**Background**
We make cleaning and inspection equipment for air ducts and sell it through dealers, who also train users and do repairs. Their customers need a small four-wheeled crawler that drives into sheet-metal ventilation ducts, shows their condition and sprays disinfectant. We expect to build 120 a year.

**Goals**
- Drive at 10 m/min or more, and turn round inside a duct 350 mm wide.
- Climb and descend 20° on dry sheet with 1 kg of extra equipment, on top or hung from the spray outlet, while dragging 15 N of cable and hose.
- If the supply fails on that slope, stop within 100 mm without tipping over.
- Show a live colour picture forwards in total darkness. Keep a picture with visible light off, for work behind the grilles of occupied rooms.
- Spray at least 40 mL per metre at full speed.
- Let dealers change wheels, spray parts and electronics with hand tools.

**Constraints**
- At most 275 mm long, 230 mm wide and 185 mm high with its connectors; at least 20 mm clear underneath; at most 6.5 kg.
- It works with our control station and 20 m reel. These give 24 V, of which the crawler may draw 60 W, through a 6.5 mm polyurethane cable with 0.5 mm² cores, two for each pole, and an eight-pole M12 plug, A-coded. Disinfectant arrives at 6 bar, measured at the crawler, in 6 × 4 mm hose.
- A stuck crawler is pulled out backwards: 200 N on a recovery line, 200 N on the cable or 100 N on the hose must do no damage.
- The spray outlet gets knocked in handling and must bear 150 N downwards at its tip.
- Dust, spray mist and dripping disinfectant: IP54.

# The design

**What the duct asks of the drive**

I budget 5 kg, but adding up the pieces brings me nearer 5.7 kg, so I calculate with 5.7, or 6.7 with payload. On 20° the slope takes 6.7 × 9.81 × sin 20° = 22.5 N. Drag adds 15 N and a gentle start of 0.5 m/s² adds 3.4 N, which makes 41 N.

Turning round in 350 mm decides the steering. With front wheels steered 35° on a 124 mm wheelbase, the turning centre lies 124 / tan 35° = 177 mm from the middle of the rear axle, and the outer wheel sweeps a radius of over 280 mm. So nothing steers: the two sides run at different speeds and the crawler skids round. Its corners then stay inside a 316 mm circle. Skidding costs torque. At a friction of 0.8 the tyres resist with 0.8 × 65.7 × 0.062 = 3.3 N·m, which is 20 N a side at the half track of 80.5 mm, or 1.2 N·m on a 114 mm tyre. The climb asks for the same.

**Two motors in a narrow box**

The wheels take 94 mm of the width, so the body is 110 mm wide outside and 92 mm inside. A suitable 32 mm planetary gear motor is 97 mm long with its encoder and cannot lie across. Four of them, one per wheel, would need 194 mm end to end in a box 184 mm long inside. I use two, lengthwise and side by side, each driving its rear axle through a 2:1 bevel pair. A 04C roller chain takes the drive on to the front axle.

Each motor gives 1.4 N·m at 70 rpm, so a side has about 2.6 N·m at 35 rpm after losses, twice what is needed. The driver's current limit caps it at 3 N·m. Speed is 35 × π × 0.114 = 12.5 m/min. The cable loses 2.5 A × 0.7 Ω = 1.75 V, which leaves about 11.6.

At 3 N·m the bevel teeth push the pinion sideways with about 250 N. I don't want that on the gearbox, so the pinion runs in two 6801 bearings in the motor bracket and floats on the motor's flat. The near bearing carries 250 × 14 / 7.5 = 467 N against a static rating of 1040 N. The large gear would hang 32 mm inboard of axle bearings only 13 mm apart, so both rear axles run on into bronze bushes in a central pedestal. Shims behind the gear set 0.15 mm of backlash.

If one front wheel takes everything, the chain pulls 3000 / 13.3 = 226 N, little for this size. An acetal slipper on the upper run takes up wear.

Each axle turns in two 6900 bearings in a housing that reaches into the hollow wheel. The wheel's middle is then only 12 mm outside the middle of the outer bearing. A lip seal closes the housing, and a 14 mm hexagon drives the rim.

**A box that can be sealed and opened**

At 120 a year I want no dies or moulds. A folded sheet box would be lighter, but it offers no thickness to seat the bearing housings or for threads in its edges. I choose 6061 plate, milled and anodised. The side plates are 9 mm thick, so an M4 thread in the edge has 2.5 mm of metal on either side, and both axle bores come from one set-up, which holds the chain centres. Dowels place side plates, motor bracket, pedestal and spray block. In each pair one enters a round hole and the other a slot, so small errors of spacing don't jam them.

Axles are stainless 303, turned and ground. Rims and discs are turned aluminium under bought 1/8 buggy tyres. Window, gasket and lamp seal are cut from sheet. A non-setting sealant closes the wall joints, and a foam gasket the deck.

**Seeing with and without visible light**

Twenty-four white lamps and a separately switched row of eight at 850 nm stand in an arch round a day-and-night board camera. The lamps end 0.4 mm behind the front face, safe from scrapes. A black acetal holder shuts their light out of the lens.

**Spraying from a block on the deck**

The valve could sit in the body, but a leak there would reach the electronics. I put it in a separate block on the deck, with drains to the outside. Wetted metal is stainless and the block's seals are EPDM. A 1 mm hollow-cone nozzle gives 0.6 L/min at 6 bar, or 48 mL per metre at 12.5 m/min, behind a 50-mesh strainer. It sits 5 mm inside a stout tube, whose tip stays 12 mm behind the front of the tyres. With 150 N on the tip, the thread relief (10.4 mm outside, 5.1 mm bore) sees 150 × 37 / 104 = 53 MPa in bending, where stainless 316 yields at about 205.

**Pulls from behind**

Neither the cable's plug nor the valve may carry a pull. The recovery eye screws into the floor's edge. The cable bows down from its plug into a clamp that squeezes it from 6.5 to 5 mm. With 200 N at 20 mm below the clamp's screws, and the upper end of its contact with the plate 14 mm above them, the two M3 screws share 200 × 34 / 14 = 486 N. The hose ends on a stainless anchor, and a short slack hose goes on to the valve. All three pulls act low, because a high one would rear the crawler up: on 20° the hose could pull 42 N before the front lifts. Equipment on top needs a fixing, not in the model yet, over the block's middle: 1 kg at its rear edge cuts that to 25 N or less.

**Stopping when the supply dies**

A dead short across the motors would stop the wheels at once. On 25°, which I take for a margin, that could throw the crawler on its nose. So a relay first puts 47 Ω across each motor, and 0.4 s later a second relay shorts it. I estimate a fall from 0.21 to 0.09 m/s in that time on 25°, which is 0.15 × 0.4 = 60 mm. The short then takes the last 0.09 m/s; a sudden loss of 0.12 wouldn't tip it.

**Wiring, assembly and service**

One main board lies above the motors, and every lead ends in a keyed plug. A spare loop in the valve lead lets the deck be lifted.

The drive unit and pedestal go on the floor first. Then come the complete sides, their rear axles entering the bushes, then the end plates, main board, deck with spray block, and wheels. A wheel comes off with one screw behind its plug, the nozzle with a nut driver through the tube's mouth. The valve is the longest job: deck up, lead unplugged, nozzle, tube and front section off, gland unscrewed, then out to the rear with the cap.

**Check against the brief**

- Size: met, 248 × 208 × 164 mm with connectors, of 275 × 230 × 185.
- Clearance: met, 23 mm of at least 20.
- Mass: met on estimate, about 5.7 kg of 6.5; to be weighed.
- Speed: met, about 11.6 m/min at the end of the cable, against 10.
- Turning in 350 mm: the crawler alone sweeps 316 mm; with cable and hose behind it, to be tested.
- Climbing 20°: not shown until the friction on dry sheet is measured; I assume 0.8. Without payload it needs 0.65, or 0.70 while starting, so freshly sprayed sheet may defeat it. If dry sheet gives less, it needs softer tyres.
- Descending 20°: met. With 1 kg on the tube it noses over only at about 30°, and at 20° it bears 2 m/s² of braking against ramps of 0.5.
- Stopping within 100 mm: to be tested. There is no holding brake, and on 30° it would creep; if it does so on 20°, the motors need brakes.
- Picture in both lights: to be tested, also for mist on the window.
- Spray: met by the nozzle's rating, 48 mL per metre against 40, as long as the controller holds the speed to 12.5 m/min. The cone clears the tube's bore by less than 1 mm, so its shape is to be tested.
- Pulls: the screws are ample: the worst, in the clamp, take 243 N each, and even soft stainless M3 yields only at 210 × 5 = 1050 N; the grip on cable and hose is to be tested.
- 150 N on the outlet: bending stresses the tube to 53 MPa of 205, but its tightening torque has to be set and that stress added; its clamped joint in the block is to be tested.
- 60 W: to be tested, because little is spare. Motors at their 1 A limit take 48 W, valve 5, lamps 2 and camera 1, which leaves 4 W for controller and relays. If that is too little, limits of 0.9 A save 5 W.
- Control station and reel: coding, poles and hose fit, but the model has an angled plug, so a straight one on the reel must be changed; whether the station takes RS-485 and balanced video on the other four cores must be asked.
- IP54: to be tested.
- Service with hand tools: met, though opened wall joints need fresh sealant.

Besides the missing fixing for equipment on top, one weak spot remains: the slipper takes up only about 1.5 mm, or 0.5 % of the chain's length, so chains would be changed early. Before release it must be made 3 mm taller, with 12 mm of travel instead of 8, which takes up 3.4 mm.

design.py (build123d, millimetres) builds the pieces and their assembly, and ends with product, the parts list, where each made piece names the folder of its shop programs. Its other words: bodies: what moves as one, the first standing still; joins: how the copies of a body hold; joints: a tree, each at 0 in the pose drawn; stops: copies that meet at the end of a range; couples: gears, screws, belts and cables; rolls: how it runs on the floor; cables: drawn only; order: each copy with the way it comes from, and how far; show: about six seconds of the product at work; along: threaded on before the wire is fixed; carries: the load of its use; yearly: how many are made in a year; spec: the ratings, loads, sizes and flows of such a product; drives: what moves each axis; tools: tool points with their payload. Part 1 of 3:

FILE: design.py
"""Four-wheeled duct crawler with camera, lamps and spray block. x runs across, y to the rear, z up."""
import math

from build123d import *


# ---------------------------------------------------------------- body
BODY_W, BODY_L = 110, 196
GROUND_CLEAR = 23
WALL_H = 79
DECK_T, DECK_EDGE_R = 12, 6
END_T = 6
SIDE_T = 9
FLOOR_T = 10
INNER_W, INNER_L = BODY_W - 2 * SIDE_T, BODY_L - 2 * END_T
SEAM_Z, FLOOR_Z = GROUND_CLEAR + WALL_H, GROUND_CLEAR + FLOOR_T
DECK_Z = SEAM_Z + DECK_T
LEAD_IN, EDGE = 0.5, 0.3  # chamfers of pilots and seats, and of turned edges
PILOT_PLAY = 0.2  # milled pilots are so much under their openings
SCREW_X = (BODY_W - SIDE_T) / 2
LONG_SCREWS = (-70, 0, 70)  # along deck and floor
END_SCREW_LOW, END_SCREW_HIGH = 6, WALL_H - 4.5
CORNER_SCREWS = [(x, y) for y in (END_SCREW_LOW, END_SCREW_HIGH) for x in (-SCREW_X, SCREW_X)]
FRONT_SCREWS = [*CORNER_SCREWS, (0, END_SCREW_LOW)]
DECK_SCREWS = [(x, y) for x in (-SCREW_X, SCREW_X) for y in LONG_SCREWS]
COUNTERSINK = 8  # for DIN 965 M4
DECK_PILOT_H, DECK_ROOF = 2, 5
GASKET_T, GASKET_RECESS, GASKET_LAND, GASKET_R, GASKET_HOLE = 2, 1.3, 1, 3, 4.5  # foam, squeezed 35% when the land meets the walls
DECK_POCKET_W, DECK_POCKET_R = 84, 8
DECK_POCKETS = [(-32.5, 111), (59.5, 57)]  # middle and length; the rib between them takes the dowels
END_PILOT_H, PILOT_R = 3, 4
END_PILOT = (INNER_W - PILOT_PLAY, FLOOR_T + PILOT_PLAY / 2, WALL_H - DECK_PILOT_H - 0.5)  # width, lower and upper edge
SIDE_DOWELS = (-50, 50)
SIDE_POCKET = (72, 36, 6, 7, 30)  # length, height, depth, corner radius, middle above the lower edge
FLOOR_POCKET_DEPTH, FLOOR_POCKET_R = 7, 7
FLOOR_POCKETS = [(60, 30, 0, -61), (60, 60, 0, 0), (18, 30, -21, 61), (18, 30, 21, 61)]  # width, length and middle; the pedestal stands between the last two
DOWEL_D, DOWEL_L, DOWEL_HOLE = 3, 10, 5.5  # ISO 2338
DOWEL_SLOT = (4, 3.02)  # length and width: the second dowel of a pair enters a slot that points at the first, so their distance may scatter
DECK_KEY, DECK_KEY_HOLE = (SCREW_X, 35), 3.5  # one dowel in the left wall lets the deck go on one way only

# tapped holes: thread, its depth, the core hole's depth
CORE = {2: 1.6, 3: 2.5, 4: 3.3, 6: 5, 8: 6.8}
CLEARANCE = {2: 2.4, 3: 3.4, 4: 4.5, 6: 6.6}
M2_SHORT = (2, 5.2, 6)
M3_SHORT = (3, 5.3, 6.1)
M3_FLANGE = (3, 6.8, 7.6)
M3_STUD = (3, 7, 8)
M4_SHORT = (4, 7.2, 8.5)
M4_LONG = (4, 11.5, 13)
M6_BLIND = (6, 11, 13)
O_RING_GLAND = (2.1, 1.15)  # width and depth for a cord of 1.5

# ---------------------------------------------------------------- wheels
TYRE_D, TYRE_W = 114, 36  # over the knobs; between the flanges
CROWN_R, KNOB_H = 28, 2.5
TREAD_ROWS, TREAD_STEP, TREAD_ACROSS = 30, 14.5, 6  # rows; degrees between the blocks of a row; blocks in a row
KNOB_L, KNOB_W, KNOB_GAP = 5.8, 2.3, 1.2
TYRE_SEAM = 0.3  # the mould's seam round the crown
TYRE_WALL = 2.5
AXLE_Z = TYRE_D / 2
WHEEL_IN, WHEEL_OUT = 57, 104  # both faces, from the robot's middle
FLANGE_D, FLANGE_T, FLANGE_R = 90, 5.5, 1.5
BARREL_D, BARREL_BORE = 80, 76  # bead seat of a 1/8 buggy tyre
RIM_L = FLANGE_T + TYRE_W - 0.2
WEB_FROM, WEB_T = 27.5, 7.5
WEB_HOLES, WEB_HOLE_D, WEB_HOLE_PCD = 8, 18, 55
HEX_AF, HEX_PLAY = 14, 0.1
HUB_D, HUB_RECESS = 34, 1
HUB_L = WHEEL_OUT - WHEEL_IN - WEB_FROM - WEB_T + HUB_RECESS
DISC_RECESS = (36, 74, 3)  # in the inner face: both diameters, depth
PLUG_D = 28
PLUG_L, PLUG_PLAY, PLUG_HOLLOW = 8.5, 0.1, (18, 6)
PLUG_GROOVE = (24.6, 3.8, 2.7)  # root, from the face, width: O-ring 24 x 2, squeezed 15%
PRY_GROOVE = (21, 1.2, 1.5)  # root, from the face, width: a small screwdriver gets under the plug's lip
PRY_NOTCH_D, PRY_NOTCH_DEPTH = 6, 1.7  # its way in, from the plug's edge
PRY_NOTCH_X = (PLUG_D - PLUG_PLAY + PRY_NOTCH_D) / 2 - PRY_NOTCH_DEPTH
PLUG_VENT_D, PLUG_VENT_X = 1.5, -10.6  # the air behind the plug passes under its O-ring into the pry groove
PLUG_VENT_L = PLUG_L - PRY_GROOVE[1] - PRY_GROOVE[2]

# ---------------------------------------------------------------- axles and their housings
BEARING_BORE, BEARING_OD, BEARING_W = 10, 22, 6  # 6900-2RS C3
SEAL_BORE, SEAL_OD, SEAL_W, SEAL_SEAT = 15, 26, 7, 7.3  # DIN 3760
SHOULDER_D, SEAL_RAMP = 13, 3.2  # from the shoulder a slim cone leads into the seal
SPIGOT_D, SPIGOT_L, SPIGOT_PLAY = 28, 4.5, 0.04
HOUSING_FLANGE_D, HOUSING_FLANGE_T, HOUSING_PCD = 47, 4, 39
HOUSING_D, HOUSING_L, HOUSING_LIP_D = 30, 27, 19.5
INNER_SEAT = -2.5  # the inner bearing begins so far from the flange's seat
SPACER_L = 7  # between the inner rings, so that no pressing force passes the balls
OUTER_SEAT = INNER_SEAT + BEARING_W + SPACER_L
BEARINGS_END = OUTER_SEAT + BEARING_W
# Each shim is a pack of DIN 988 rings, 0.1 to 1.2 in all with the thickest against the circlip, and is drawn at its usual size.
# The bearing shim leaves the axle 0.05 of end float at most, the shim behind the bevel gear sets the backlash, and the one under the axle's circlip fills what is left.
SHIM_T, BEARING_SHIM, AXLE_SHIM = 0.5, (16.1, 21.8), (10.1, 16)
CLIP_SEAT = BEARINGS_END + SHIM_T
CLIP_T, CLIP_SLOT, BORE_GROOVE_D, AXLE_GROOVE_D = 1, 1.1, 23, 9.6  # DIN 472 22 x 1 and DIN 471 10 x 1
BORE_GROOVE_END = CLIP_SEAT + CLIP_T  # each circlip bears on the far flank of its groove
WALL_X = BODY_W / 2
SHOULDER_X = WALL_X + BEARINGS_END  # the axle's shoulder
JOURNAL_D, HUB_SEAT_D = 10.01, 9.98  # m5 under the bearings, f6 under sprocket, gear and bush
JOURNAL_L = BEARINGS_END - INNER_SEAT
COLLAR_D, COLLAR_T = 17, 2
COLLAR_END = WHEEL_IN + WEB_FROM - SHOULDER_X
HEX_L = WEB_T - HUB_RECESS - 0.5
THRUST_D, THRUST_BORE, THRUST_T = 13.5, 10.1, 1.5  # the bevel gear's thrust bears on shim, sprocket, ring and bearing
KEY_B, KEY_L, KEY_DEPTH, KEYWAY_TOP = 3, 10, 1.8, 6.4  # DIN 6885 A 3 x 3 x 10
AXLE_TAIL = 1.5  # of the front axle, beyond its circlip

# ---------------------------------------------------------------- chains, gears and motors
CHAIN_PITCH, CHAIN_LINKS, SPROCKET_TEETH = 6.35, 52, 13  # ISO 606 04C-1
CHAIN_ROLLER, CHAIN_INSIDE, CHAIN_INNER_W, CHAIN_PIN, CHAIN_W, CHAIN_H, CHAIN_PLATE = 3.3, 3.1, 4.8, 2.3, 7.9, 6, 0.76
WHEELBASE = 123.7  # 0.125 under the chain's own centres, so that it is never tight
PITCH_R = CHAIN_PITCH / 2 / math.sin(math.pi / SPROCKET_TEETH)
SPROCKET_T, SPROCKET_OD, SPROCKET_HUB, SPROCKET_L = 2.8, 29, 18, 12
SPROCKET_X = WALL_X + INNER_SEAT - THRUST_T - SPROCKET_L  # its inner face
CHAIN_X = SPROCKET_X + SPROCKET_T / 2
SLIPPER_L, SLIPPER_H, SLIPPER_W = 56, 23, 9.5
SHOE_H, SHOE_RAMP, SLIPPER_FOOT = 4, (8, 2), 5
SLIPPER_SCREWS, SLIPPER_SCREW_H, SLIPPER_TRAVEL = (-16, 16), 10, 8
SLIPPER_Z = AXLE_Z + PITCH_R + CHAIN_H / 2 + 0.05
MODULE, PINION_TEETH, GEAR_TEETH, FACE_W, SHIFT, BACKLASH = 1, 15, 30, 5.5, 0.3, 0.15
GEAR_FRONT, GEAR_BACK, GEAR_HUB = 6.5, 21.5, 18  # from the cones' apex
PINION_FRONT, PINION_SHOULDER, PINION_HUB = 10.5, 16.5, 14
# The pinion runs in two bearings of its own and floats on the motor's flat, so the gearbox passes torque only.
# At 3 N m the teeth push 250 N across it: 470 N on the near bearing, which is rated 1040 N at rest.
PINION_BORE, PINION_OD, PINION_W = 12, 21, 5  # 6801-2RS
PINION_JOURNAL, PINION_SPACER_D, PINION_SPACER_BORE, PINION_SPACER_L = 12.01, 14.5, 12.1, 2.5  # m5
PINION_BEARINGS = (PINION_SHOULDER, PINION_SHOULDER + PINION_W + PINION_SPACER_L)
PINION_BACK = PINION_BEARINGS[1] + PINION_W
PINION_PLAY = 0.1  # under the washers; the teeth's thrust holds the bearings on the bracket's lip, which sets the mounting distance
PINION_SEAT = PINION_BACK - PINION_SHOULDER + PINION_PLAY
PINION_FLOAT, PINION_RELIEF = 0.02, (6.4, 5)  # all round the motor's shaft; clear of its round part
MOTOR_X = SPROCKET_X - SHIM_T - GEAR_BACK
GEAR_X = MOTOR_X + GEAR_FRONT
SPROCKET_KEY_X, GEAR_KEY_X = SPROCKET_X + SPROCKET_L / 2, MOTOR_X + (GEAR_FRONT + GEAR_BACK) / 2
CLIP_X = {"front": SPROCKET_X - SHIM_T - CLIP_T, "rear": GEAR_X - SHIM_T - CLIP_T}  # the inner face of each axle's circlip
# Both rear axles end in bushes in one pedestal, so each gear runs between two supports and stays within 0.03 of its pinion's axis at 3 N m.
PEDESTAL_W, PEDESTAL_H, PEDESTAL_T, PEDESTAL_HOLE_OFF = 20, 34, 20, 5.5
PEDESTAL_SCREWS = [(k * PEDESTAL_HOLE_OFF, k * PEDESTAL_HOLE_OFF) for k in (-1, 1)]
PEDESTAL_DOWELS = [(k * PEDESTAL_HOLE_OFF, -k * PEDESTAL_HOLE_OFF) for k in (-1, 1)]
BUSH_SEAT, BUSH_OD, BUSH_BORE, BUSH_L = 14, 14.03, 10.01, 10  # ISO 2795, r6 in H7; pressed in flush, its bore closes to H7
TAIL_X = {"front": CLIP_X["front"] - AXLE_TAIL, "rear": 0.5}  # each axle's inner end
MOTOR_D, GEARBOX_L, CAN_L, ENCODER_D, ENCODER_L = 32, 37, 50, 29, 10
MOTOR_BOSS, MOTOR_BOSS_H, MOTOR_PCD, MOTOR_TAP = 16, 2, 26, 6
SHAFT_D, SHAFT_FLAT, SHAFT_L, SHAFT_FLAT_L = 6, 5.5, 20, 13
BRACKET_W, BRACKET_H, BRACKET_T, STAY_T, BRACKET_R = 70, 44, 15, 8, 1
BRACKET_Y = WHEELBASE / 2 - PINION_SHOULDER + PINION_PLAY - BRACKET_T / 2  # the motor bracket stands so far behind the middle, the stay so far before it
BRACKET_SCREW_X, BRACKET_DOWEL_X = 29.5, 6
MOTOR_SCREW_HOLE, BOSS_BORE, STAY_BORE = 3.2, 16.1, 32.2
MOTOR_Y = BRACKET_Y - BRACKET_T / 2

# ---------------------------------------------------------------- lamps and camera
CAMERA_H, OPENING_D = 36, 19  # above the front plate's lower edge
LAMP_COLUMNS, LAMP_ROWS, LAMP_PITCH_X, LAMP_PITCH_Z, LAMP_LOW = 8, 6, 9.3, 10.1, 15.5
LAMP_HOLE, LAMP_SINK = 5.4, 7.4
LAMP_LEAD_IN = 5.8
LAMP_GRID = [(c, r) for r in range(LAMP_ROWS) for c in range(LAMP_COLUMNS) if r >= LAMP_ROWS - 2 or c < 2 or c >= LAMP_COLUMNS - 2]
LAMPS = [((c - (LAMP_COLUMNS - 1) / 2) * LAMP_PITCH_X, LAMP_LOW + r * LAMP_PITCH_Z) for c, r in LAMP_GRID]
WHITE_LAMPS, NIGHT_LAMPS = LAMPS[:-LAMP_COLUMNS], LAMPS[-LAMP_COLUMNS:]
LAMP_LEADS, LAMP_LEAD_HOLE = 2.54, 0.9
LAMP_RECESS = (74, 11.5, 70.5, 1.2, 3.5)  # width, lower and upper edge, depth, corner radius
HOLDER_LAND = (36, 51)  # width and upper edge of what the lamp seal's pocket leaves for the camera holder
LAMP_SEAL_T, LAMP_SEAL_HOLE, LAMP_SEAL_PLAY = 1, 4.6, 0.2  # each hole is stretched 9% over its lamp
PIN_RELIEF = (15, 5, 3)  # for the lamp socket's pins: length, width, depth
LAMP_SCREWS = [(x, z) for x in (-41, 41) for z in (20, 66)]
WINDOW_D, WINDOW_T, WINDOW_SEAT_D, WINDOW_DEPTH = 23.6, 2, 24, 4.5
WINDOW_PLAY = 0.3  # for the sheet's thickness and its silicone bed
HOLDER_W, HOLDER_UP, HOLDER_DOWN, HOLDER_L, HOLDER_R = 30, 13.5, 23, 16, 3.5
HOLDER_FOOT_T, HOLDER_BORE, HOLDER_SCREWS = 5.5, 17, [(-10, -18.5), (10, -18.5)]
HOLDER_SEAT = LAMP_RECESS[3] - END_PILOT_H  # from the plate's joint face
WINDOW_SEAT_L = END_T - WINDOW_DEPTH - HOLDER_SEAT
HOLDER_SPIGOT_L = WINDOW_SEAT_L - WINDOW_T - WINDOW_PLAY
CAMERA_BOARD, CAMERA_HOLES, LENS_D, LENS_L = 25, 21, 14, 16.8  # board camera with M12 x 0.5 lens

# ---------------------------------------------------------------- boards and plugs
BOARD_T, BOARD_HOLE, BOARD_R = 1.6, 3.2, 2
BOARD_W, BOARD_L, STANDOFF_X, STANDOFF_H = 71, 116, 31, 5
BOARD_Z = FLOOR_Z + BRACKET_H + STANDOFF_H
BOARD_HOLES = [(x, y) for x in (-STANDOFF_X, STANDOFF_X) for y in (-BRACKET_Y, BRACKET_Y)]
XH_PITCH, XH_HOLE, XH_H, XH_DEPTH, XH_OFFSET, XH_WALL, XH_GRIP, PLUG_TOP = 2.5, 1, 7, 5.75, 0.525, 0.8, 0.04, 9.8  # JST XH
SOCKETS = {"tether": (8, 0, 44), "right motor": (6, -MOTOR_X, -42), "left motor": (6, MOTOR_X, -42), "camera": (3, -26, -50), "lamps": (4, 26, -50), "valve": (2, 0, 14)}  # ways, x, y
LAMP_BOARD_W, LAMP_BOARD_LOW, LAMP_BOARD_HIGH = 90, 11, WALL_H - DECK_PILOT_H - 1  # 1 clear of the deck
LAMP_BOARD_GAP = (32, 50.5)  # the opening for the camera: width, upper edge
LAMP_SOCKET = (-26, 72.8)

# ---------------------------------------------------------------- rear plate
TETHER_AT, TETHER_HOLE, TETHER_WALL = (-16, 57), 16.2, 4  # M12 panel socket with M16 x 1.5 thread
TETHER_TURN = 20  # the socket's key points the angled plug so far above the level
REAR_POCKET = (82, 32, 7)  # width, height, corner radius
EYE_H = FLOOR_T / 2  # the eye is screwed into the floor, as low as the body allows
EYE_THREAD, EYE_L, EYE_D, EYE_T, EYE_NUT_T = 6, 25, 14, 7, 3  # DIN 444 LB M6 x 25
# The tether runs slack from its plug down into the clamp, which squeezes it against the plate and turns it to the rear.
# The groove is shallower than the tether: the screws first squeeze it, then draw the clamp tight on the plate, so that no pull can rock it.
CORD_D, CORD_BEND, CORD_GRIP = 6.5, 20, 5  # polyurethane sheath; under the ribs it is squeezed to the last size
CLAMP_AT = (36, 6)  # where the tether leaves
CLAMP_W, CLAMP_H, CLAMP_L, CLAMP_R, CLAMP_FOOT = 20, 38, 22, 1, 3  # its foot lies so far under the tether that leaves
CLAMP_GROOVE_W, CLAMP_MOUTH = 6.6, 12  # the mouth is flared for a pull to either side
CLAMP_JAW_T, CLAMP_NOSE, CLAMP_STEP_R = 11, 12, 5
CLAMP_SCREWS = [(x, CORD_BEND) for x in (-6.5, 6.5)]
CLAMP_RIB, CLAMP_RIB_PITCH, CLAMP_POCKET_R = 1, 5, 1.5  # three pockets in the groove's floor leave the ribs between them
CLAMP_POCKETS = [CORD_BEND + (k + 0.7) * CLAMP_RIB_PITCH for k in range(3)]
# The trailing hose ends on the anchor, under a union nut; a short hose that carries no pull goes on from there to the spray block.
HOSE_D = 6  # polyurethane tube 6 x 4
ANCHOR_AT = (-34, 15)  # where the hose leaves
ANCHOR_W, ANCHOR_DOWN, ANCHOR_UP, ANCHOR_L = 22, 8, 16, 15
ANCHOR_SCREWS = [(x, 9) for x in (-8, 8)]
ANCHOR_RISER, ANCHOR_WAY = 8, 3.5  # the upper port's distance from the plate, and the drilling between the ports
PORT_THREAD, PORT_PITCH, PORT_CORE, PORT_DEPTH, PORT_CORE_DEPTH, PORT_STUD = 9.73, 0.907, 8.8, 7.5, 9, 6  # G1/8 to ISO 228
UNION_AF, UNION_HEX_H, UNION_THREAD, UNION_SHOULDER, UNION_L, UNION_BORE = 13, 4.5, 10, 10.5, 16, 3

# ---------------------------------------------------------------- spray block
BLOCK_W, BLOCK_H = 64, 50
NOZZLE_L, HOUSE_L, CAP_L = 62, 80, 8
BLOCK_L = NOZZLE_L + HOUSE_L + CAP_L
NOZZLE_SEAM, CAP_SEAM, SEAM_DEPTH = 3, 1.5, 2
BLOCK_SCREWS = [(x, z) for x in (-26, 26) for z in (-19, 19)]
BLOCK_SINK_D = 7.5
NOZZLE_SINK, CAP_SINK = 21, 4.5
BLOCK_Z = DECK_Z + BLOCK_H / 2
HOUSE_FRONT = NOZZLE_L - BLOCK_L / 2
HOUSE_Y = HOUSE_FRONT + HOUSE_L / 2
ROOM_W, ROOM_H, ROOM_CORNER, ROOM_R = 56, 42, 12, 13  # the eight-sided room inside
BLOCK_PILOT_H, BLOCK_PILOT_WALL, NOZZLE_ROOM_DEPTH = 3, 2, 52
LINER_RECESS, LINER_RECESS_DEPTH, LINER_RECESS_MOUTH = 20.2, 5, 24.2  # centres the liner while the tube is out
NOZZLE_WEB = NOZZLE_L + BLOCK_PILOT_H - NOZZLE_ROOM_DEPTH - LINER_RECESS_DEPTH
MOUNT_SCREWS = [(x, HOUSE_Y + y) for x in (-26, 26) for y in (-20, 20)]  # block to deck
MOUNT_DOWELS = [(-26, HOUSE_Y), (26, HOUSE_Y)]
MOUNT_RING, MOUNT_RING_SEAT = 5, 8.2  # an O-ring round each of these screws
# The valve lead's gland stands on the open deck before the valve housing, where a spanner swings freely; the nozzle block then slides over it.
LEAD_X, LEAD_Y, LEAD_D = 13, -30, 3.5
GLAND_SLOT_W, GLAND_SLOT_DEPTH = 18, 16  # in the nozzle block's underside, open to the rear
GLAND_THREAD, GLAND_PITCH, GLAND_STUD, GLAND_H, GLAND_AF = 12, 1.5, 6, 19, 14  # it stays on the lead, whose plug passes the tapped hole
GLAND_HEX_H, GLAND_NECK_D, GLAND_NECK_H, GLAND_BORE, GLAND_SEAL_D, GLAND_GRIP = 4.6, 11.6, 12.5, 7.3, 9.1, 0.3
DRAIN_X, DRAIN_YS, DRAIN_D, GUTTER_W = -13, (-4, 58), 8, 8  # two drains on the side away from the gland, and a gutter from them into the open seams
TUBE_D, TUBE_OUT, TUBE_BORE, TUBE_TIP = 16, 32, 9.5, 0.7
RIDGES, RIDGE_PITCH, RIDGE_DEPTH, RIDGE_BACK = 5, 4.2, 0.4, 0.8
TUBE_SEAT_D, TUBE_SEAT_DEPTH = 16.5, 2
TUBE_HOLE = 12.2
TUBE_THREAD, TUBE_PITCH, TUBE_THREAD_END, TUBE_RELIEF = 12, 1, 19, (10.4, 3)  # M12 x 1
TUBE_NOSE_D, TUBE_NOSE_PLAY, TUBE_NOSE_END = 10, 0.05, 30.5
TUBE_GROOVE = (7.6, 26, 2.1)  # O-ring 7 x 1.5: root, from the shoulder, width
WATERWAY, TUBE_MOUTH_DEPTH = 5.1, 12.5
TUBE_KEY, TUBE_KEY_L = 5.05, 7  # a socket behind the nozzle, for the 5 mm hexagon key that tightens the tube
JET_THREAD, JET_PITCH, JET_THREAD_DEPTH, JET_CORE_DEPTH = 8, 1, 9.5, 11.5  # M8 x 1 for the spray nozzle
JET_HEAD_D, JET_HEAD_H, JET_STUD, JET_CHAMBER, JET_SWIRL, JET_ORIFICE = 9.4, 4.5, 8, 5, 1.2, 1
JET_GROOVE = (7.1, 1.2, 2.1)  # O-ring 7 x 1.5, squeezed 20% in the mouth: root, from the head's seat, width
JET_AF, JET_HEX_H = 5.5, 3  # a nut driver of 8.5 outside reaches it through the mouth
PIPE_THREAD, PIPE_PITCH, PIPE_L, PIPE_RELIEF = 13.157, 1.337, 12, (11.2, 2.5)  # G1/4 stud to ISO 1179
PORT_RECESS = 16.4  # for O-ring 13 x 1.5; flats of 17 cover it
LINER_D, LINER_NECK_D, LINER_HEAD, LINER_FOOT, LINER_FLATS = 20, 11, 20, 8, 17
LINER_CHAMFER, LINER_MOUTH = 1.5, 13.5
LINER_BORE, LINER_THREAD_DEPTH, LINER_CORE_DEPTH, LINER_SEAT_DEPTH = 6, 15, 17, 25.5
VALVE_D, VALVE_L, VALVE_BOSS_D, VALVE_PORT, VALVE_STROKE, VALVE_ORIFICE = 34, 52, 22, 13, 2, 3
VALVE_PLAY = 0.8  # between valve and cap
VALVE_BOSS_L = CAP_L + BLOCK_PILOT_H + VALVE_PLAY
VALVE_Y = BLOCK_L / 2 - VALVE_BOSS_L - VALVE_L  # its front face
LINER_Y = NOZZLE_WEB - BLOCK_L / 2
LINER_L = VALVE_Y - LINER_Y
CAP_BORE, CAP_GLAND = 22.2, (24.4, 2)  # O-ring 22 x 1.5
VALVE_FLATS, VALVE_FLATS_L = 19, 6  # spanner flats on the valve's neck
CAP_KEY, CAP_KEY_DEPTH = (22.4, VALVE_FLATS + PILOT_PLAY, 5), 5.5  # width, height, corner radius: the cap holds these flats against a spanner on the hose fitting
CAP_BORE_DEPTH = 6
FITTING_L, FITTING_STUD = 19, 7
PLUNGER_D, PLUNGER_L, PLUNGER_SEAT, VALVE_INLET = 10, 16, 16, 8.5
STRAINER_COLLAR, STRAINER_D, STRAINER_L, STRAINER_WALL = 11.2, 6, 13, 0.5  # in the valve's inlet; the hose fitting keeps it there and lets it out
STRAINER_PLAY = 0.5  # behind its collar, so that the fitting always seats on its O-ring; the flow holds the strainer on the port's floor

UP, DOWN = (Align.CENTER, Align.CENTER, Align.MIN), (Align.CENTER, Align.CENTER, Align.MAX)


# ================================================================ features
def hole(d, depth):
    Cylinder(d / 2, depth, align=DOWN, mode=Mode.SUBTRACT)


def tapped(thread, depth, drilled):
    hole(thread, depth)
    hole(CORE[thread], drilled)


def sink(d, mouth):
    """A 90 degree countersink or lead-in at the mouth of a hole."""
    Cone(d / 2, mouth / 2, (mouth - d) / 2, align=DOWN, mode=Mode.SUBTRACT)


def seat(d, depth):
    hole(d, depth)
    sink(d, d + 2 * LEAD_IN)


def countersunk(depth):
    hole(CLEARANCE[4], depth)
    sink(CLEARANCE[4], COUNTERSINK)


def facing(way, *points):
    """Places for holes in a face that looks that way."""
    return Locations(*[Plane(origin=p, z_dir=way).location for p in points])


def dowel_pair(way, first, second):
    """In a face that looks that way: a reamed hole that places the piece, and a slot that keeps it from turning."""
    with facing(way, first):
        hole(DOWEL_D, DOWEL_HOLE)
    with BuildSketch(Plane(origin=second, x_dir=Vector(second) - Vector(first), z_dir=way), mode=Mode.PRIVATE) as slot:
        SlotOverall(*DOWEL_SLOT)
    extrude(slot.sketch, amount=-DOWEL_HOLE, mode=Mode.SUBTRACT)


def half_section(*points):
    """The half section of a turned piece, from (diameter, z) pairs."""
    with BuildSketch(Plane.XZ, mode=Mode.PRIVATE) as section:
        with BuildLine():
            Polyline(*[(d / 2, z) for d, z in points], close=True)
        make_face()
    return section.sketch


def room_corners(inset=0):
    """Corners and corner radius of the spray block's eight-sided room."""
    a, b, c = ROOM_W / 2 - inset, ROOM_H / 2 - inset, ROOM_CORNER - inset * (2 - math.sqrt(2))
    return [(a, c - b), (a, b - c), (a - c, b), (c - a, b), (-a, b - c), (-a, c - b), (c - a, -b), (a - c, -b)], ROOM_R - inset


def room_outline(z, inset=0):
    corners, radius = room_corners(inset)
    with BuildSketch(Plane.XY.offset(z), mode=Mode.PRIVATE) as outline:
        Polygon(*corners, align=None)
        fillet(outline.vertices(), radius)
    return outline.sketch


def lamp_arch(inset=0):
    """The lamp seal's pocket as a bar and two legs: width, height, corner radius and middle of each."""
    (width, low, high, _, radius), (land, top) = LAMP_RECESS, HOLDER_LAND
    bars = [(width, top, 0), *[((width - land) / 2, low, side * (width + land) / 4) for side in (-1, 1)]]
    return [(wide - 2 * inset, high - foot - 2 * inset, radius - inset, x, (foot + high) / 2) for wide, foot, x in bars]


def lamp_arch_outline(z, inset=0):
    with BuildSketch(Plane.XY.offset(z), mode=Mode.PRIVATE) as outline:
        for *size, x, y in lamp_arch(inset):
            with Locations((x, y)):
                RectangleRounded(*size)
    return outline.sketch


def xh_pins(ways, x=0, y=0):
    return [(x + (k - (ways - 1) / 2) * XH_PITCH, y) for k in range(ways)]


# ================================================================ body plates
def gasket_outline():
    with BuildSketch(mode=Mode.PRIVATE) as frame_face:
        RectangleRounded(BODY_W - 2 * GASKET_LAND, BODY_L - 2 * GASKET_LAND, GASKET_R)
        RectangleRounded(INNER_W - PILOT_PLAY, INNER_L - PILOT_PLAY, PILOT_R, mode=Mode.SUBTRACT)
    return frame_face.sketch


def make_deck_gasket():
    """At its free thickness."""
    with BuildPart() as gasket:
        extrude(gasket_outline(), amount=GASKET_T)
        with Locations(*DECK_SCREWS):
            Hole(GASKET_HOLE / 2)
        with Locations(DECK_KEY):
            Hole(DECK_KEY_HOLE / 2)
    return gasket.part


def make_deck():
    """Origin: middle of the joint face."""
    with BuildPart() as deck:
        Box(BODY_W, BODY_L, DECK_T, align=UP)
        fillet(deck.edges().filter_by(Axis.X).group_by(Axis.Z)[-1], DECK_EDGE_R)
        with BuildSketch():
            RectangleRounded(INNER_W - PILOT_PLAY, INNER_L - PILOT_PLAY, PILOT_R)
        extrude(amount=-DECK_PILOT_H)
        chamfer(deck.edges().group_by(Axis.Z)[0], LEAD_IN)
        extrude(gasket_outline(), amount=GASKET_RECESS, mode=Mode.SUBTRACT)
        with BuildSketch(Plane.XY.offset(DECK_T - DECK_ROOF)):
            for y, length in DECK_POCKETS:
                with Locations((0, y)):
                    RectangleRounded(DECK_POCKET_W, length, DECK_POCKET_R)
        extrude(amount=-DECK_T, mode=Mode.SUBTRACT)
        with Locations((0, 0, DECK_T)):
            with Locations(*DECK_SCREWS):
                countersunk(DECK_T)
            with Locations(*MOUNT_SCREWS):
                hole(CLEARANCE[4], DECK_ROOF)
                hole(MOUNT_RING_SEAT, O_RING_GLAND[1])
            with Locations(*MOUNT_DOWELS):
                hole(DOWEL_D, DOWEL_HOLE)
            with Locations((LEAD_X, LEAD_Y)):
                hole(GLAND_THREAD, DECK_ROOF)
        with facing((0, 0, -1), (*DECK_KEY, 0)):
            hole(DECK_KEY_HOLE, DOWEL_HOLE)
    return deck.part


def make_floor():
    """Origin: middle of the underside."""
    with BuildPart() as floor:
        Box(INNER_W, INNER_L, FLOOR_T, align=UP)
        with BuildSketch(Plane.XY.offset(FLOOR_T)):
            for width, length, x, y in FLOOR_POCKETS:
                with Locations((x, y)):
                    RectangleRounded(width, length, FLOOR_POCKET_R)
        extrude(amount=-FLOOR_POCKET_DEPTH, mode=Mode.SUBTRACT)
        with facing((0, 0, -1), *[(x, y, 0) for x in (-BRACKET_SCREW_X, BRACKET_SCREW_X) for y in (-BRACKET_Y, BRACKET_Y)]):
            countersunk(FLOOR_T)
        with Locations((-BRACKET_DOWEL_X, BRACKET_Y, FLOOR_T), (BRACKET_DOWEL_X, BRACKET_Y, FLOOR_T)):
            hole(DOWEL_D, DOWEL_HOLE)
        with facing((0, 0, -1), *[(x, WHEELBASE / 2 + y, 0) for x, y in PEDESTAL_SCREWS]):
            countersunk(FLOOR_T)
        with Locations(*[(x, WHEELBASE / 2 + y, FLOOR_T) for x, y in PEDESTAL_DOWELS]):
            hole(DOWEL_D, DOWEL_HOLE)
        for side in (-1, 1):
            with facing((side, 0, 0), *[(side * INNER_W / 2, y, FLOOR_T / 2) for y in LONG_SCREWS]):
                tapped(*M4_LONG)
            with facing((side, 0, 0), *[(side * INNER_W / 2, y, FLOOR_T / 2) for y in SIDE_DOWELS]):
                hole(DOWEL_D, DOWEL_HOLE)
        with facing((0, -1, 0), (0, -INNER_L / 2, END_SCREW_LOW)):
            tapped(*M4_LONG)
        with facing((0, 1, 0), (0, INNER_L / 2, EYE_H)):
            tapped(*M6_BLIND)
    return floor.part


def make_side_plate():
    """Origin: middle of the inner face's lower edge; y is up, z outward."""
    length, height, depth, radius, middle = SIDE_POCKET
    with BuildPart() as side:
        Box(INNER_L, WALL_H, SIDE_T, align=(Align.CENTER, Align.MIN, Align.MIN))
        with BuildSketch():
            with Locations((0, middle)):
                RectangleRounded(length, height, radius)
        extrude(amount=depth, mode=Mode.SUBTRACT)
        with Locations(*[(end * WHEELBASE / 2, AXLE_Z - GROUND_CLEAR, SIDE_T) for end in (-1, 1)]):
            hole(SPIGOT_D, SIDE_T)
            hole(SPIGOT_D + 2 * O_RING_GLAND[0], O_RING_GLAND[1])
            with PolarLocations(HOUSING_PCD / 2, 4, 45):
                tapped(*M3_FLANGE)
        with Locations(*[(x, FLOOR_T / 2, SIDE_T) for x in LONG_SCREWS]):
            countersunk(SIDE_T)
        dowel_pair((0, 0, -1), *[(x, FLOOR_T / 2, 0) for x in SIDE_DOWELS])
        with facing((0, 0, -1), *[(x, SLIPPER_Z + SLIPPER_SCREW_H - GROUND_CLEAR, 0) for x in SLIPPER_SCREWS]):
            tapped(*M3_SHORT)
        with facing((0, 1, 0), *[(x, WALL_H, SIDE_T / 2) for x in LONG_SCREWS]):
            tapped(*M4_LONG)
        with facing((0, 1, 0), (DECK_KEY[1], WALL_H, SIDE_T / 2)):
            hole(DOWEL_D, DOWEL_HOLE)
        for end in (-1, 1):
            with facing((end, 0, 0), *[(end * INNER_L / 2, y, SIDE_T / 2) for y in (END_SCREW_LOW, END_SCREW_HIGH)]):
                tapped(*M4_LONG)
    return side.part


def end_plate(screws):
    """What front and rear plate share. Origin: middle of the joint face's lower edge; y is up, z outward."""
    width, low, high = END_PILOT
    with BuildPart(mode=Mode.PRIVATE) as plate:
        Box(BODY_W, WALL_H, END_T, align=(Align.CENTER, Align.MIN, Align.MIN))
        with BuildSketch():
            with Locations((0, (low + high) / 2)):
                RectangleRounded(width, high - low, PILOT_R)
        extrude(amount=-END_PILOT_H)
        chamfer(plate.edges().group_by(Axis.Z)[0], LEAD_IN)
        with Locations(*[(x, y, END_T) for x, y in screws]):
            countersunk(END_T)
    return plate.part


def make_front_plate():
    width, low, high, depth, radius = LAMP_RECESS
    with BuildPart() as plate:
        add(end_plate(FRONT_SCREWS))
        with BuildSketch(Plane.XY.offset(-END_PILOT_H)):  # room for the lamps' flanges
            with Locations((0, (low + high) / 2)):
                RectangleRounded(width, high - low, radius)
        extrude(amount=depth, mode=Mode.SUBTRACT)
        extrude(lamp_arch_outline(HOLDER_SEAT), amount=LAMP_SEAL_T, mode=Mode.SUBTRACT)
        with BuildSketch(Plane.XY.offset(-END_PILOT_H)):
            with Locations((-LAMP_SOCKET[0], LAMP_SOCKET[1])):
                SlotOverall(*PIN_RELIEF[:2])
        extrude(amount=PIN_RELIEF[2], mode=Mode.SUBTRACT)
        with Locations(*[(x, y, END_T) for x, y in LAMPS]):
            hole(LAMP_HOLE, END_T + END_PILOT_H)
            sink(LAMP_HOLE, LAMP_SINK)
        with facing((0, 0, -1), *[(x, y, HOLDER_SEAT + LAMP_SEAL_T) for x, y in LAMPS]):
            sink(LAMP_HOLE, LAMP_LEAD_IN)
        with Locations((0, CAMERA_H, END_T)):
            hole(OPENING_D, END_T)
        with facing((0, 0, -1), (0, CAMERA_H, HOLDER_SEAT)):
            seat(WINDOW_SEAT_D, WINDOW_SEAT_L)
        with facing((0, 0, -1), *[(x, y, -END_PILOT_H) for x, y in LAMP_SCREWS], *[(x, CAMERA_H + y, HOLDER_SEAT) for x, y in HOLDER_SCREWS]):
            tapped(*M3_SHORT)
    return plate.part


REAR_SCREWS = [(x + a, y + b) for (x, y), screws in ((CLAMP_AT, CLAMP_SCREWS), (ANCHOR_AT, ANCHOR_SCREWS)) for a, b in screws]


def make_rear_plate():
    with BuildPart() as plate:
        add(end_plate(CORNER_SCREWS))
        with BuildSketch(Plane.XY.offset(END_T - TETHER_WALL)):
            with Locations((0, TETHER_AT[1])):
                RectangleRounded(*REAR_POCKET)
        extrude(amount=-END_T, mode=Mode.SUBTRACT)
        with Locations((*TETHER_AT, END_T)):
            hole(TETHER_HOLE, TETHER_WALL)
        with Locations((0, EYE_H, END_T)):
            hole(CLEARANCE[EYE_THREAD], END_T)
        with Locations(*[(x, y, END_T) for x, y in REAR_SCREWS]):
            tapped(*M3_FLANGE)
    return plate.part


def make_lamp_seal():
    """Self-adhesive; it stays on the front plate when the lamp board is drawn out."""
    with BuildPart() as seal:
        extrude(lamp_arch_outline(0, LAMP_SEAL_PLAY), amount=LAMP_SEAL_T)
        with Locations(*LAMPS):
            Hole(LAMP_SEAL_HOLE / 2)
    return seal.part


def make_tether_clamp():
    """Origin: on the rear plate, level with the tether that leaves; y is up, z outward. The tether comes down under the ribs and round the saddle."""
    with BuildPart() as clamp:
        with BuildSketch(Plane.YZ):
            with Locations((-CLAMP_FOOT, 0)):
                RectangleRounded(CLAMP_H, CLAMP_L, CLAMP_R, align=Align.MIN)
            with Locations((CLAMP_NOSE, CLAMP_JAW_T)):
                RectangleRounded(CLAMP_H, CLAMP_L, CLAMP_STEP_R, align=Align.MIN, mode=Mode.SUBTRACT)
        extrude(amount=CLAMP_W / 2, both=True)
        with BuildSketch(Plane.YZ):
            Rectangle(2 * CLAMP_H, 2 * CLAMP_L)
            with Locations((CORD_D / 2, CORD_GRIP)):
                RectangleRounded(3 * CORD_BEND, 3 * CORD_BEND, CORD_BEND - CORD_D / 2, align=Align.MIN, mode=Mode.SUBTRACT)
        extrude(amount=CLAMP_GROOVE_W / 2, both=True, mode=Mode.SUBTRACT)
        with BuildSketch():
            with Locations(*[(0, y) for y in CLAMP_POCKETS]):
                RectangleRounded(CLAMP_GROOVE_W, CLAMP_RIB_PITCH - CLAMP_RIB, CLAMP_POCKET_R)
        extrude(amount=CORD_D, mode=Mode.SUBTRACT)
        with Locations((0, 0, CLAMP_L)):
            sink(CORD_D / 2, CLAMP_MOUTH)
        with Locations(*CLAMP_SCREWS):
            Hole(CLEARANCE[3] / 2)
    return clamp.part


def make_hose_anchor():
    """Origin: on the rear plate, level with the hose that leaves; y is up, z outward. One port looks to the rear and one up."""
    with BuildPart() as anchor:
        with Locations((0, -ANCHOR_DOWN)):
            Box(ANCHOR_W, ANCHOR_DOWN + ANCHOR_UP, ANCHOR_L, align=(Align.CENTER, Align.MIN, Align.MIN))
        for way, mouth in (((0, 0, 1), (0, 0, ANCHOR_L)), ((0, 1, 0), (0, ANCHOR_UP, ANCHOR_RISER))):
            with facing(way, mouth):
                hole(PORT_THREAD, PORT_DEPTH)
                hole(PORT_CORE, PORT_CORE_DEPTH)
        with facing((0, 1, 0), (0, ANCHOR_UP, ANCHOR_RISER)):
            hole(ANCHOR_WAY, ANCHOR_UP)
        with Locations(*ANCHOR_SCREWS):
            Hole(CLEARANCE[3] / 2)
    return anchor.part


# ================================================================ spray block: z points forward, but to the rear in the cap, y up
def block_end(length, seam, sunk):
    """What nozzle block and cap share: a land that leaves the seam open, an eight-sided pilot and four sunk screw holes."""
    with BuildPart(mode=Mode.PRIVATE) as end:
        with Locations((0, 0, seam)):
            Box(BLOCK_W, BLOCK_H, length - seam, align=UP)
        Box(BLOCK_W - 2 * SEAM_DEPTH, BLOCK_H - 2 * SEAM_DEPTH, seam, align=UP)
        extrude(room_outline(0, PILOT_PLAY / 2), amount=-BLOCK_PILOT_H)
        chamfer(end.edges().group_by(Axis.Z)[0], LEAD_IN)
        with Locations(*[(x, y, length) for x, y in BLOCK_SCREWS]):
            hole(CLEARANCE[4], length)
            hole(BLOCK_SINK_D, sunk)
    return end.part


def make_nozzle_block():
    with BuildPart() as block:
        add(block_end(NOZZLE_L, NOZZLE_SEAM, NOZZLE_SINK))
        extrude(room_outline(-BLOCK_PILOT_H, BLOCK_PILOT_WALL), amount=NOZZLE_ROOM_DEPTH, mode=Mode.SUBTRACT)
        with facing((0, 0, -1), (0, 0, NOZZLE_ROOM_DEPTH - BLOCK_PILOT_H)):
            hole(LINER_RECESS, LINER_RECESS_DEPTH)
            sink(LINER_RECESS, LINER_RECESS_MOUTH)
        with Locations((0, 0, NOZZLE_L)):
            hole(TUBE_HOLE, NOZZLE_WEB)
            hole(TUBE_SEAT_D, TUBE_SEAT_DEPTH)
        with BuildSketch(Plane.XZ.offset(BLOCK_H / 2)):
            with Locations((LEAD_X, 0)):
                SlotCenterToCenter(2 * (HOUSE_FRONT - LEAD_Y), GLAND_SLOT_W, rotation=90)
        extrude(amount=-GLAND_SLOT_DEPTH, mode=Mode.SUBTRACT)
    return block.part


def make_valve_housing():
    """Origin: its middle."""
    with BuildPart() as housing:
        Box(BLOCK_W, BLOCK_H, HOUSE_L)
        extrude(room_outline(0), amount=HOUSE_L / 2, both=True, mode=Mode.SUBTRACT)
        for end in (0, -1):
            chamfer(housing.faces().sort_by(Axis.Z)[end].inner_wires()[0].edges(), LEAD_IN)
        for end in (-1, 1):
            with facing((0, 0, end), *[(x, y, end * HOUSE_L / 2) for x, y in BLOCK_SCREWS]):
                tapped(*M4_LONG)
        with facing((0, -1, 0), *[(x, -BLOCK_H / 2, HOUSE_Y - y) for x, y in MOUNT_SCREWS]):
            tapped(*M4_SHORT)
        dowel_pair((0, -1, 0), *[(x, -BLOCK_H / 2, HOUSE_Y - y) for x, y in MOUNT_DOWELS])
        with facing((0, -1, 0), *[(DRAIN_X, -BLOCK_H / 2, HOUSE_Y - y) for y in DRAIN_YS]):
            hole(DRAIN_D, BLOCK_H / 2)
        with Locations((DRAIN_X, -BLOCK_H / 2)):
            Box(GUTTER_W, 2 * SEAM_DEPTH, HOUSE_L, mode=Mode.SUBTRACT)
    return housing.part


def make_block_cap():
    with BuildPart() as cap:
        add(block_end(CAP_L, CAP_SEAM, CAP_SINK))
        with facing((0, 0, -1), (0, 0, -BLOCK_PILOT_H)):
            hole(CAP_BORE, CAP_BORE_DEPTH)
            seat(*CAP_GLAND)
        with BuildSketch(Plane.XY.offset(CAP_L)):
            RectangleRounded(*CAP_KEY)
        extrude(amount=-CAP_KEY_DEPTH, mode=Mode.SUBTRACT)
    return cap.part


def tube_ridges():
    """(diameter, z) along the ridges, from the tip back."""
    tip, root = TUBE_OUT + TUBE_SEAT_DEPTH, TUBE_D - 2 * RIDGE_DEPTH
    points = [(root - 2 * TUBE_TIP, tip), (root, tip - TUBE_TIP)]
    for k in range(1, RIDGES + 1):
        points += [(TUBE_D, tip - k * RIDGE_PITCH + RIDGE_BACK), (root, tip - k * RIDGE_PITCH)]
    return points + [(TUBE_D, tip - RIDGES * RIDGE_PITCH - RIDGE_BACK)]


def tube_shank():
    """(diameter, z) from the shoulder to the nose that seals in the liner."""
    relief, relief_l = TUBE_RELIEF
    root, groove, width = TUBE_GROOVE
    nose = TUBE_NOSE_D - TUBE_NOSE_PLAY
    return [(TUBE_D, 0), (relief, 0), (relief, -relief_l), (TUBE_THREAD, -relief_l), (TUBE_THREAD, 1 - TUBE_THREAD_END), (nose, -TUBE_THREAD_END),
            (nose, -groove), (root, -groove), (root, -groove - width), (nose, -groove - width), (nose, LEAD_IN - TUBE_NOSE_END), (nose - 2 * LEAD_IN, -TUBE_NOSE_END)]


def make_spray_tube():
    """Origin: its shoulder. The spray nozzle is screwed in deep in its mouth"""
    tip = TUBE_OUT + TUBE_SEAT_DEPTH
    with BuildPart() as tube:
        revolve(half_section(*tube_ridges(), *tube_shank(), (WATERWAY, -TUBE_NOSE_END), (WATERWAY, tip)), Axis.Z)
        with Locations((0, 0, tip)):
            seat(TUBE_BORE, TUBE_MOUTH_DEPTH)
        with Locations((0, 0, tip - TUBE_MOUTH_DEPTH)):
            hole(JET_THREAD, JET_THREAD_DEPTH)
            hole(JET_THREAD - JET_PITCH, JET_CORE_DEPTH)
        hexagon_socket(TUBE_KEY, tip - TUBE_MOUTH_DEPTH - JET_CORE_DEPTH, TUBE_KEY_L)
    return tube.part


def liner_outline():
    """(diameter, z) from the face that bears in the nozzle block to the G1/4 stud."""
    relief, relief_l = PIPE_RELIEF
    cone, foot = LINER_D - LINER_NECK_D, LINER_FOOT - LINER_L
    return [(LINER_D - 2 * LINER_CHAMFER, 0), (LINER_D, -LINER_CHAMFER), (LINER_D, -LINER_HEAD), (LINER_NECK_D, -LINER_HEAD - cone), (LINER_NECK_D, foot + cone), (LINER_D, foot), (LINER_D, -LINER_L),
            (relief, -LINER_L), (relief, -LINER_L - relief_l), (PIPE_THREAD, -LINER_L - relief_l), (PIPE_THREAD, 1 - LINER_L - PIPE_L), (PIPE_THREAD - 2, -LINER_L - PIPE_L)]


def liner_bore():
    """(diameter, z) of the tapped mouth and the seat of the tube's O-ring."""
    core = TUBE_THREAD - TUBE_PITCH
    return [(TUBE_THREAD, 0), (TUBE_THREAD, -LINER_THREAD_DEPTH), (core, -LINER_THREAD_DEPTH), (core, -LINER_CORE_DEPTH), (TUBE_NOSE_D, -LINER_CORE_DEPTH - 1), (TUBE_NOSE_D, -LINER_SEAT_DEPTH)]


def make_liner():
    with BuildPart() as liner:
        revolve(half_section(*liner_outline(), (LINER_BORE, -LINER_L - PIPE_L), (LINER_BORE, -LINER_SEAT_DEPTH), *liner_bore()[::-1]), Axis.Z)
        sink(TUBE_THREAD, LINER_MOUTH)
        with Locations(*[(side * (LINER_FLATS + LINER_D) / 2, 0, -LINER_L) for side in (-1, 1)]):  # spanner flats
            Box(LINER_D, LINER_D, LINER_FOOT + LINER_D - LINER_NECK_D, align=UP, mode=Mode.SUBTRACT)
    return liner.part

# ================================================================ wheel and axle: z points outward
def make_rim():
    """Origin: its inner face."""
    web_end = WEB_FROM + WEB_T
    with BuildPart() as rim:
        Cylinder(FLANGE_D / 2, FLANGE_T, align=UP)
        fillet(rim.edges().group_by(Axis.Z)[0], FLANGE_R)
        Cylinder(BARREL_D / 2, RIM_L, align=UP)
        chamfer(rim.edges().group_by(Axis.Z)[-1], LEAD_IN)
        with facing((0, 0, -1), (0, 0, 0)):
            seat(BARREL_BORE, WEB_FROM)
        with Locations((0, 0, RIM_L)):
            hole(BARREL_BORE, RIM_L - web_end)
        with Locations((0, 0, web_end)):
            seat(HUB_D, HUB_RECESS)
            with PolarLocations(WEB_HOLE_PCD / 2, WEB_HOLES):
                hole(WEB_HOLE_D, WEB_T)
        with BuildSketch():
            RegularPolygon(HEX_AF / 2, 6, major_radius=False)
        extrude(amount=RIM_L, mode=Mode.SUBTRACT)
    return rim.part


def make_wheel_disc():
    """Origin: its outer face."""
    inside, outside, depth = DISC_RECESS
    with BuildPart() as disc:
        Cylinder(FLANGE_D / 2, FLANGE_T, align=DOWN)
        fillet(disc.edges().group_by(Axis.Z)[-1], FLANGE_R)
        Cylinder((HUB_D - PLUG_PLAY) / 2, HUB_L, align=DOWN)
        chamfer(disc.edges().group_by(Axis.Z)[0], EDGE)
        seat(PLUG_D, PLUG_L)
        hole(CLEARANCE[6], HUB_L)
        with BuildSketch(Plane.XY.offset(-FLANGE_T)):
            Circle(outside / 2)
            Circle(inside / 2, mode=Mode.SUBTRACT)
        extrude(amount=depth, mode=Mode.SUBTRACT)
    return disc.part


def make_hub_plug():
    """Origin: its outer face."""
    d, (hollow, depth) = PLUG_D - PLUG_PLAY, PLUG_HOLLOW
    grooves = [point for root, start, width in (PRY_GROOVE, PLUG_GROOVE) for point in ((d, -start), (root, -start), (root, -start - width), (d, -start - width))]
    with BuildPart() as plug:
        revolve(half_section((0, 0), (d - 2 * EDGE, 0), (d, -EDGE), *grooves, (d, LEAD_IN - PLUG_L), (d - 2 * LEAD_IN, -PLUG_L), (0, -PLUG_L)), Axis.Z)
        with Locations((PRY_NOTCH_X, 0)):
            hole(PRY_NOTCH_D, PRY_GROOVE[1] + EDGE)
        with facing((0, 0, -1), (0, 0, -PLUG_L)):
            hole(hollow, depth)
        with facing((0, 0, -1), (PLUG_VENT_X, 0, -PLUG_L)):
            hole(PLUG_VENT_D, PLUG_VENT_L)
    return plug.part


def make_bearing_housing():
    """Origin: the flange's seat on the side plate."""
    spigot, seal = SPIGOT_D - SPIGOT_PLAY, HOUSING_L - SEAL_SEAT
    with BuildPart() as housing:
        revolve(half_section((0, -SPIGOT_L), (spigot - 2 * LEAD_IN, -SPIGOT_L), (spigot, LEAD_IN - SPIGOT_L), (spigot, 0), (HOUSING_FLANGE_D, 0), (HOUSING_FLANGE_D, HOUSING_FLANGE_T),
                             (HOUSING_D, HOUSING_FLANGE_T), (HOUSING_D, HOUSING_L - LEAD_IN), (HOUSING_D - 2 * LEAD_IN, HOUSING_L), (0, HOUSING_L)), Axis.Z)
        with Locations((0, 0, HOUSING_L)):
            hole(HOUSING_LIP_D, HOUSING_L + SPIGOT_L)
            seat(SEAL_OD, SEAL_SEAT)
        with Locations((0, 0, seal)):
            seat(BEARING_OD, seal - INNER_SEAT)
        with Locations((0, 0, BORE_GROOVE_END)):
            hole(BORE_GROOVE_D, CLIP_SLOT)
        with Locations((0, 0, HOUSING_FLANGE_T)):
            with PolarLocations(HOUSING_PCD / 2, 4, 45):
                hole(CLEARANCE[3], HOUSING_FLANGE_T)
    return housing.part


def sleeve(outside, bore, length):
    with BuildPart(mode=Mode.PRIVATE) as ring:
        Cylinder(outside / 2, length, align=UP)
        chamfer(ring.edges().filter_by(GeomType.CIRCLE), EDGE)
        Hole(bore / 2)
    return ring.part


def make_bearing_spacer():
    return sleeve(THRUST_D, THRUST_BORE, SPACER_L)


def make_thrust_ring():
    return sleeve(THRUST_D, THRUST_BORE, THRUST_T)


def make_pinion_spacer():
    return sleeve(PINION_SPACER_D, PINION_SPACER_BORE, PINION_SPACER_L)


def axle(which, keys):
    """Origin: the shoulder that bears on the outer bearing. keys are measured from the robot's middle; the keyways look along +x."""
    clip = CLIP_X[which] + CLIP_SLOT - SHOULDER_X
    end, collar = TAIL_X[which] - SHOULDER_X, COLLAR_END - COLLAR_T
    with BuildPart(mode=Mode.PRIVATE) as shaft:
        revolve(half_section((0, end), (HUB_SEAT_D - 2 * LEAD_IN, end), (HUB_SEAT_D, end + LEAD_IN), (HUB_SEAT_D, clip - CLIP_SLOT), (AXLE_GROOVE_D, clip - CLIP_SLOT), (AXLE_GROOVE_D, clip),
                             (HUB_SEAT_D, clip), (HUB_SEAT_D, -JOURNAL_L - 1), (JOURNAL_D, -JOURNAL_L), (JOURNAL_D, 0), (SHOULDER_D, 0), (SEAL_BORE, SEAL_RAMP), (SEAL_BORE, collar),
                             (COLLAR_D, collar), (COLLAR_D, COLLAR_END), (0, COLLAR_END)), Axis.Z)
        with BuildSketch(Plane.XY.offset(COLLAR_END)):
            RegularPolygon((HEX_AF - HEX_PLAY) / 2, 6, major_radius=False)
        extrude(amount=HEX_L)
        chamfer(shaft.edges().group_by(Axis.Z)[-1], LEAD_IN)
        with Locations((0, 0, COLLAR_END + HEX_L)):
            tapped(*M6_BLIND)
        with BuildSketch(Plane.YZ.offset(BEARING_BORE / 2 - KEY_DEPTH)):
            with Locations(*[(0, x - SHOULDER_X) for x in keys]):
                SlotOverall(KEY_L, KEY_B, rotation=90)
        extrude(amount=KEY_B, mode=Mode.SUBTRACT)
    return shaft.part


def make_front_axle():
    return axle("front", [SPROCKET_KEY_X])


def make_rear_axle():
    return axle("rear", [SPROCKET_KEY_X, GEAR_KEY_X])


# ================================================================ motor mounts, slipper, camera holder, window, boards
def motor_plate(thick):
    """What bracket and stay share. Origin: middle of the foot; y is up."""
    with BuildPart(mode=Mode.PRIVATE) as plate:
        with BuildSketch():
            RectangleRounded(BRACKET_W, BRACKET_H, BRACKET_R, align=(Align.CENTER, Align.MIN))
        extrude(amount=thick / 2, both=True)
        with facing((0, -1, 0), (-BRACKET_SCREW_X, 0, 0), (BRACKET_SCREW_X, 0, 0)):
            tapped(*M4_SHORT)
        with facing((0, 1, 0), (-STANDOFF_X, BRACKET_H, 0), (STANDOFF_X, BRACKET_H, 0)):
            tapped(*M3_STUD)
    return plate.part


MOTOR_AXES = [(side * MOTOR_X, AXLE_Z - FLOOR_Z) for side in (-1, 1)]


def make_motor_bracket():
    """The motors lie against its +z face; the pinions' bearings go in from the other, and the motor screws' washers keep them there."""
    with BuildPart() as bracket:
        add(motor_plate(BRACKET_T))
        with Locations(*[(x, y, BRACKET_T / 2) for x, y in MOTOR_AXES]):
            seat(BOSS_BORE, BRACKET_T)
        with facing((0, 0, -1), *[(x, y, -BRACKET_T / 2) for x, y in MOTOR_AXES]):
            hole(PINION_OD, PINION_SEAT)
            sink(PINION_OD, PINION_OD + 2 * EDGE)
            with PolarLocations(MOTOR_PCD / 2, 4, 45):
                hole(MOTOR_SCREW_HOLE, BRACKET_T)
        dowel_pair((0, -1, 0), (-BRACKET_DOWEL_X, 0, 0), (BRACKET_DOWEL_X, 0, 0))
    return bracket.part


def make_motor_stay():
    """The motors go in shaft first from its +z face, so their leads never pass it."""
    with BuildPart() as stay:
        add(motor_plate(STAY_T))
        with Locations(*[(x, y, STAY_T / 2) for x, y in MOTOR_AXES]):
            seat(STAY_BORE, STAY_T)
    return stay.part


def make_pedestal():
    """Origin: middle of the foot; y is up, z along the rear axles."""
    with BuildPart() as pedestal:
        with BuildSketch():
            RectangleRounded(PEDESTAL_W, PEDESTAL_H, BRACKET_R, align=(Align.CENTER, Align.MIN))
        extrude(amount=PEDESTAL_T / 2, both=True)
        for side in (-1, 1):
            with facing((0, 0, side), (0, AXLE_Z - FLOOR_Z, side * PEDESTAL_T / 2)):
                seat(BUSH_SEAT, PEDESTAL_T / 2)
        with facing((0, -1, 0), *[(x, 0, z) for x, z in PEDESTAL_SCREWS]):
            tapped(*M4_SHORT)
        dowel_pair((0, -1, 0), *[(x, 0, z) for x, z in PEDESTAL_DOWELS])
    return pedestal.part


def slipper_outline():
    (run, rise), half = SHOE_RAMP, SLIPPER_L / 2
    return [(run - half, 0), (half - run, 0), (half, rise), (half, SLIPPER_H), (-half, SLIPPER_H), (-half, rise)]


def make_chain_slipper():
    """Origin: middle of the shoe's edge on the side plate; y is up, z inward."""
    with BuildPart() as slipper:
        with BuildSketch():
            Polygon(*slipper_outline(), align=None)
        extrude(amount=SLIPPER_W)
        with Locations((0, SHOE_H, SLIPPER_FOOT)):
            Box(SLIPPER_L, SLIPPER_H, SLIPPER_W, align=(Align.CENTER, Align.MIN, Align.MIN), mode=Mode.SUBTRACT)
        with BuildSketch():
            with Locations(*[(x, SLIPPER_SCREW_H + SLIPPER_TRAVEL / 2) for x in SLIPPER_SCREWS]):
                SlotCenterToCenter(SLIPPER_TRAVEL, CLEARANCE[3], rotation=90)
        extrude(amount=SLIPPER_FOOT, mode=Mode.SUBTRACT)
    return slipper.part


def make_camera_holder():
    """Origin: the lens's axis on its seat; y is up, z forward. It also keeps the lamps' light from the lens."""
    with BuildPart() as holder:
        with BuildSketch():
            with Locations((0, (HOLDER_UP - HOLDER_DOWN) / 2)):
                RectangleRounded(HOLDER_W, HOLDER_UP + HOLDER_DOWN, HOLDER_R)
        extrude(amount=-HOLDER_L)
        with Locations((0, -HOLDER_UP, -HOLDER_FOOT_T)):
            Box(HOLDER_W, HOLDER_DOWN, HOLDER_L, align=(Align.CENTER, Align.MAX, Align.MAX), mode=Mode.SUBTRACT)
        Cylinder((WINDOW_SEAT_D - PILOT_PLAY) / 2, HOLDER_SPIGOT_L, align=UP)
        chamfer(holder.edges().group_by(Axis.Z)[-1], LEAD_IN)
        Hole(HOLDER_BORE / 2)
        with Locations(*HOLDER_SCREWS):
            hole(CLEARANCE[3], HOLDER_FOOT_T)
        with facing((0, 0, -1), (0, 0, -HOLDER_L)):
            with GridLocations(CAMERA_HOLES, CAMERA_HOLES, 2, 2):
                tapped(*M2_SHORT)
    return holder.part


def make_window():
    with BuildPart() as window:
        Cylinder(WINDOW_D / 2, WINDOW_T, align=UP)
    return window.part
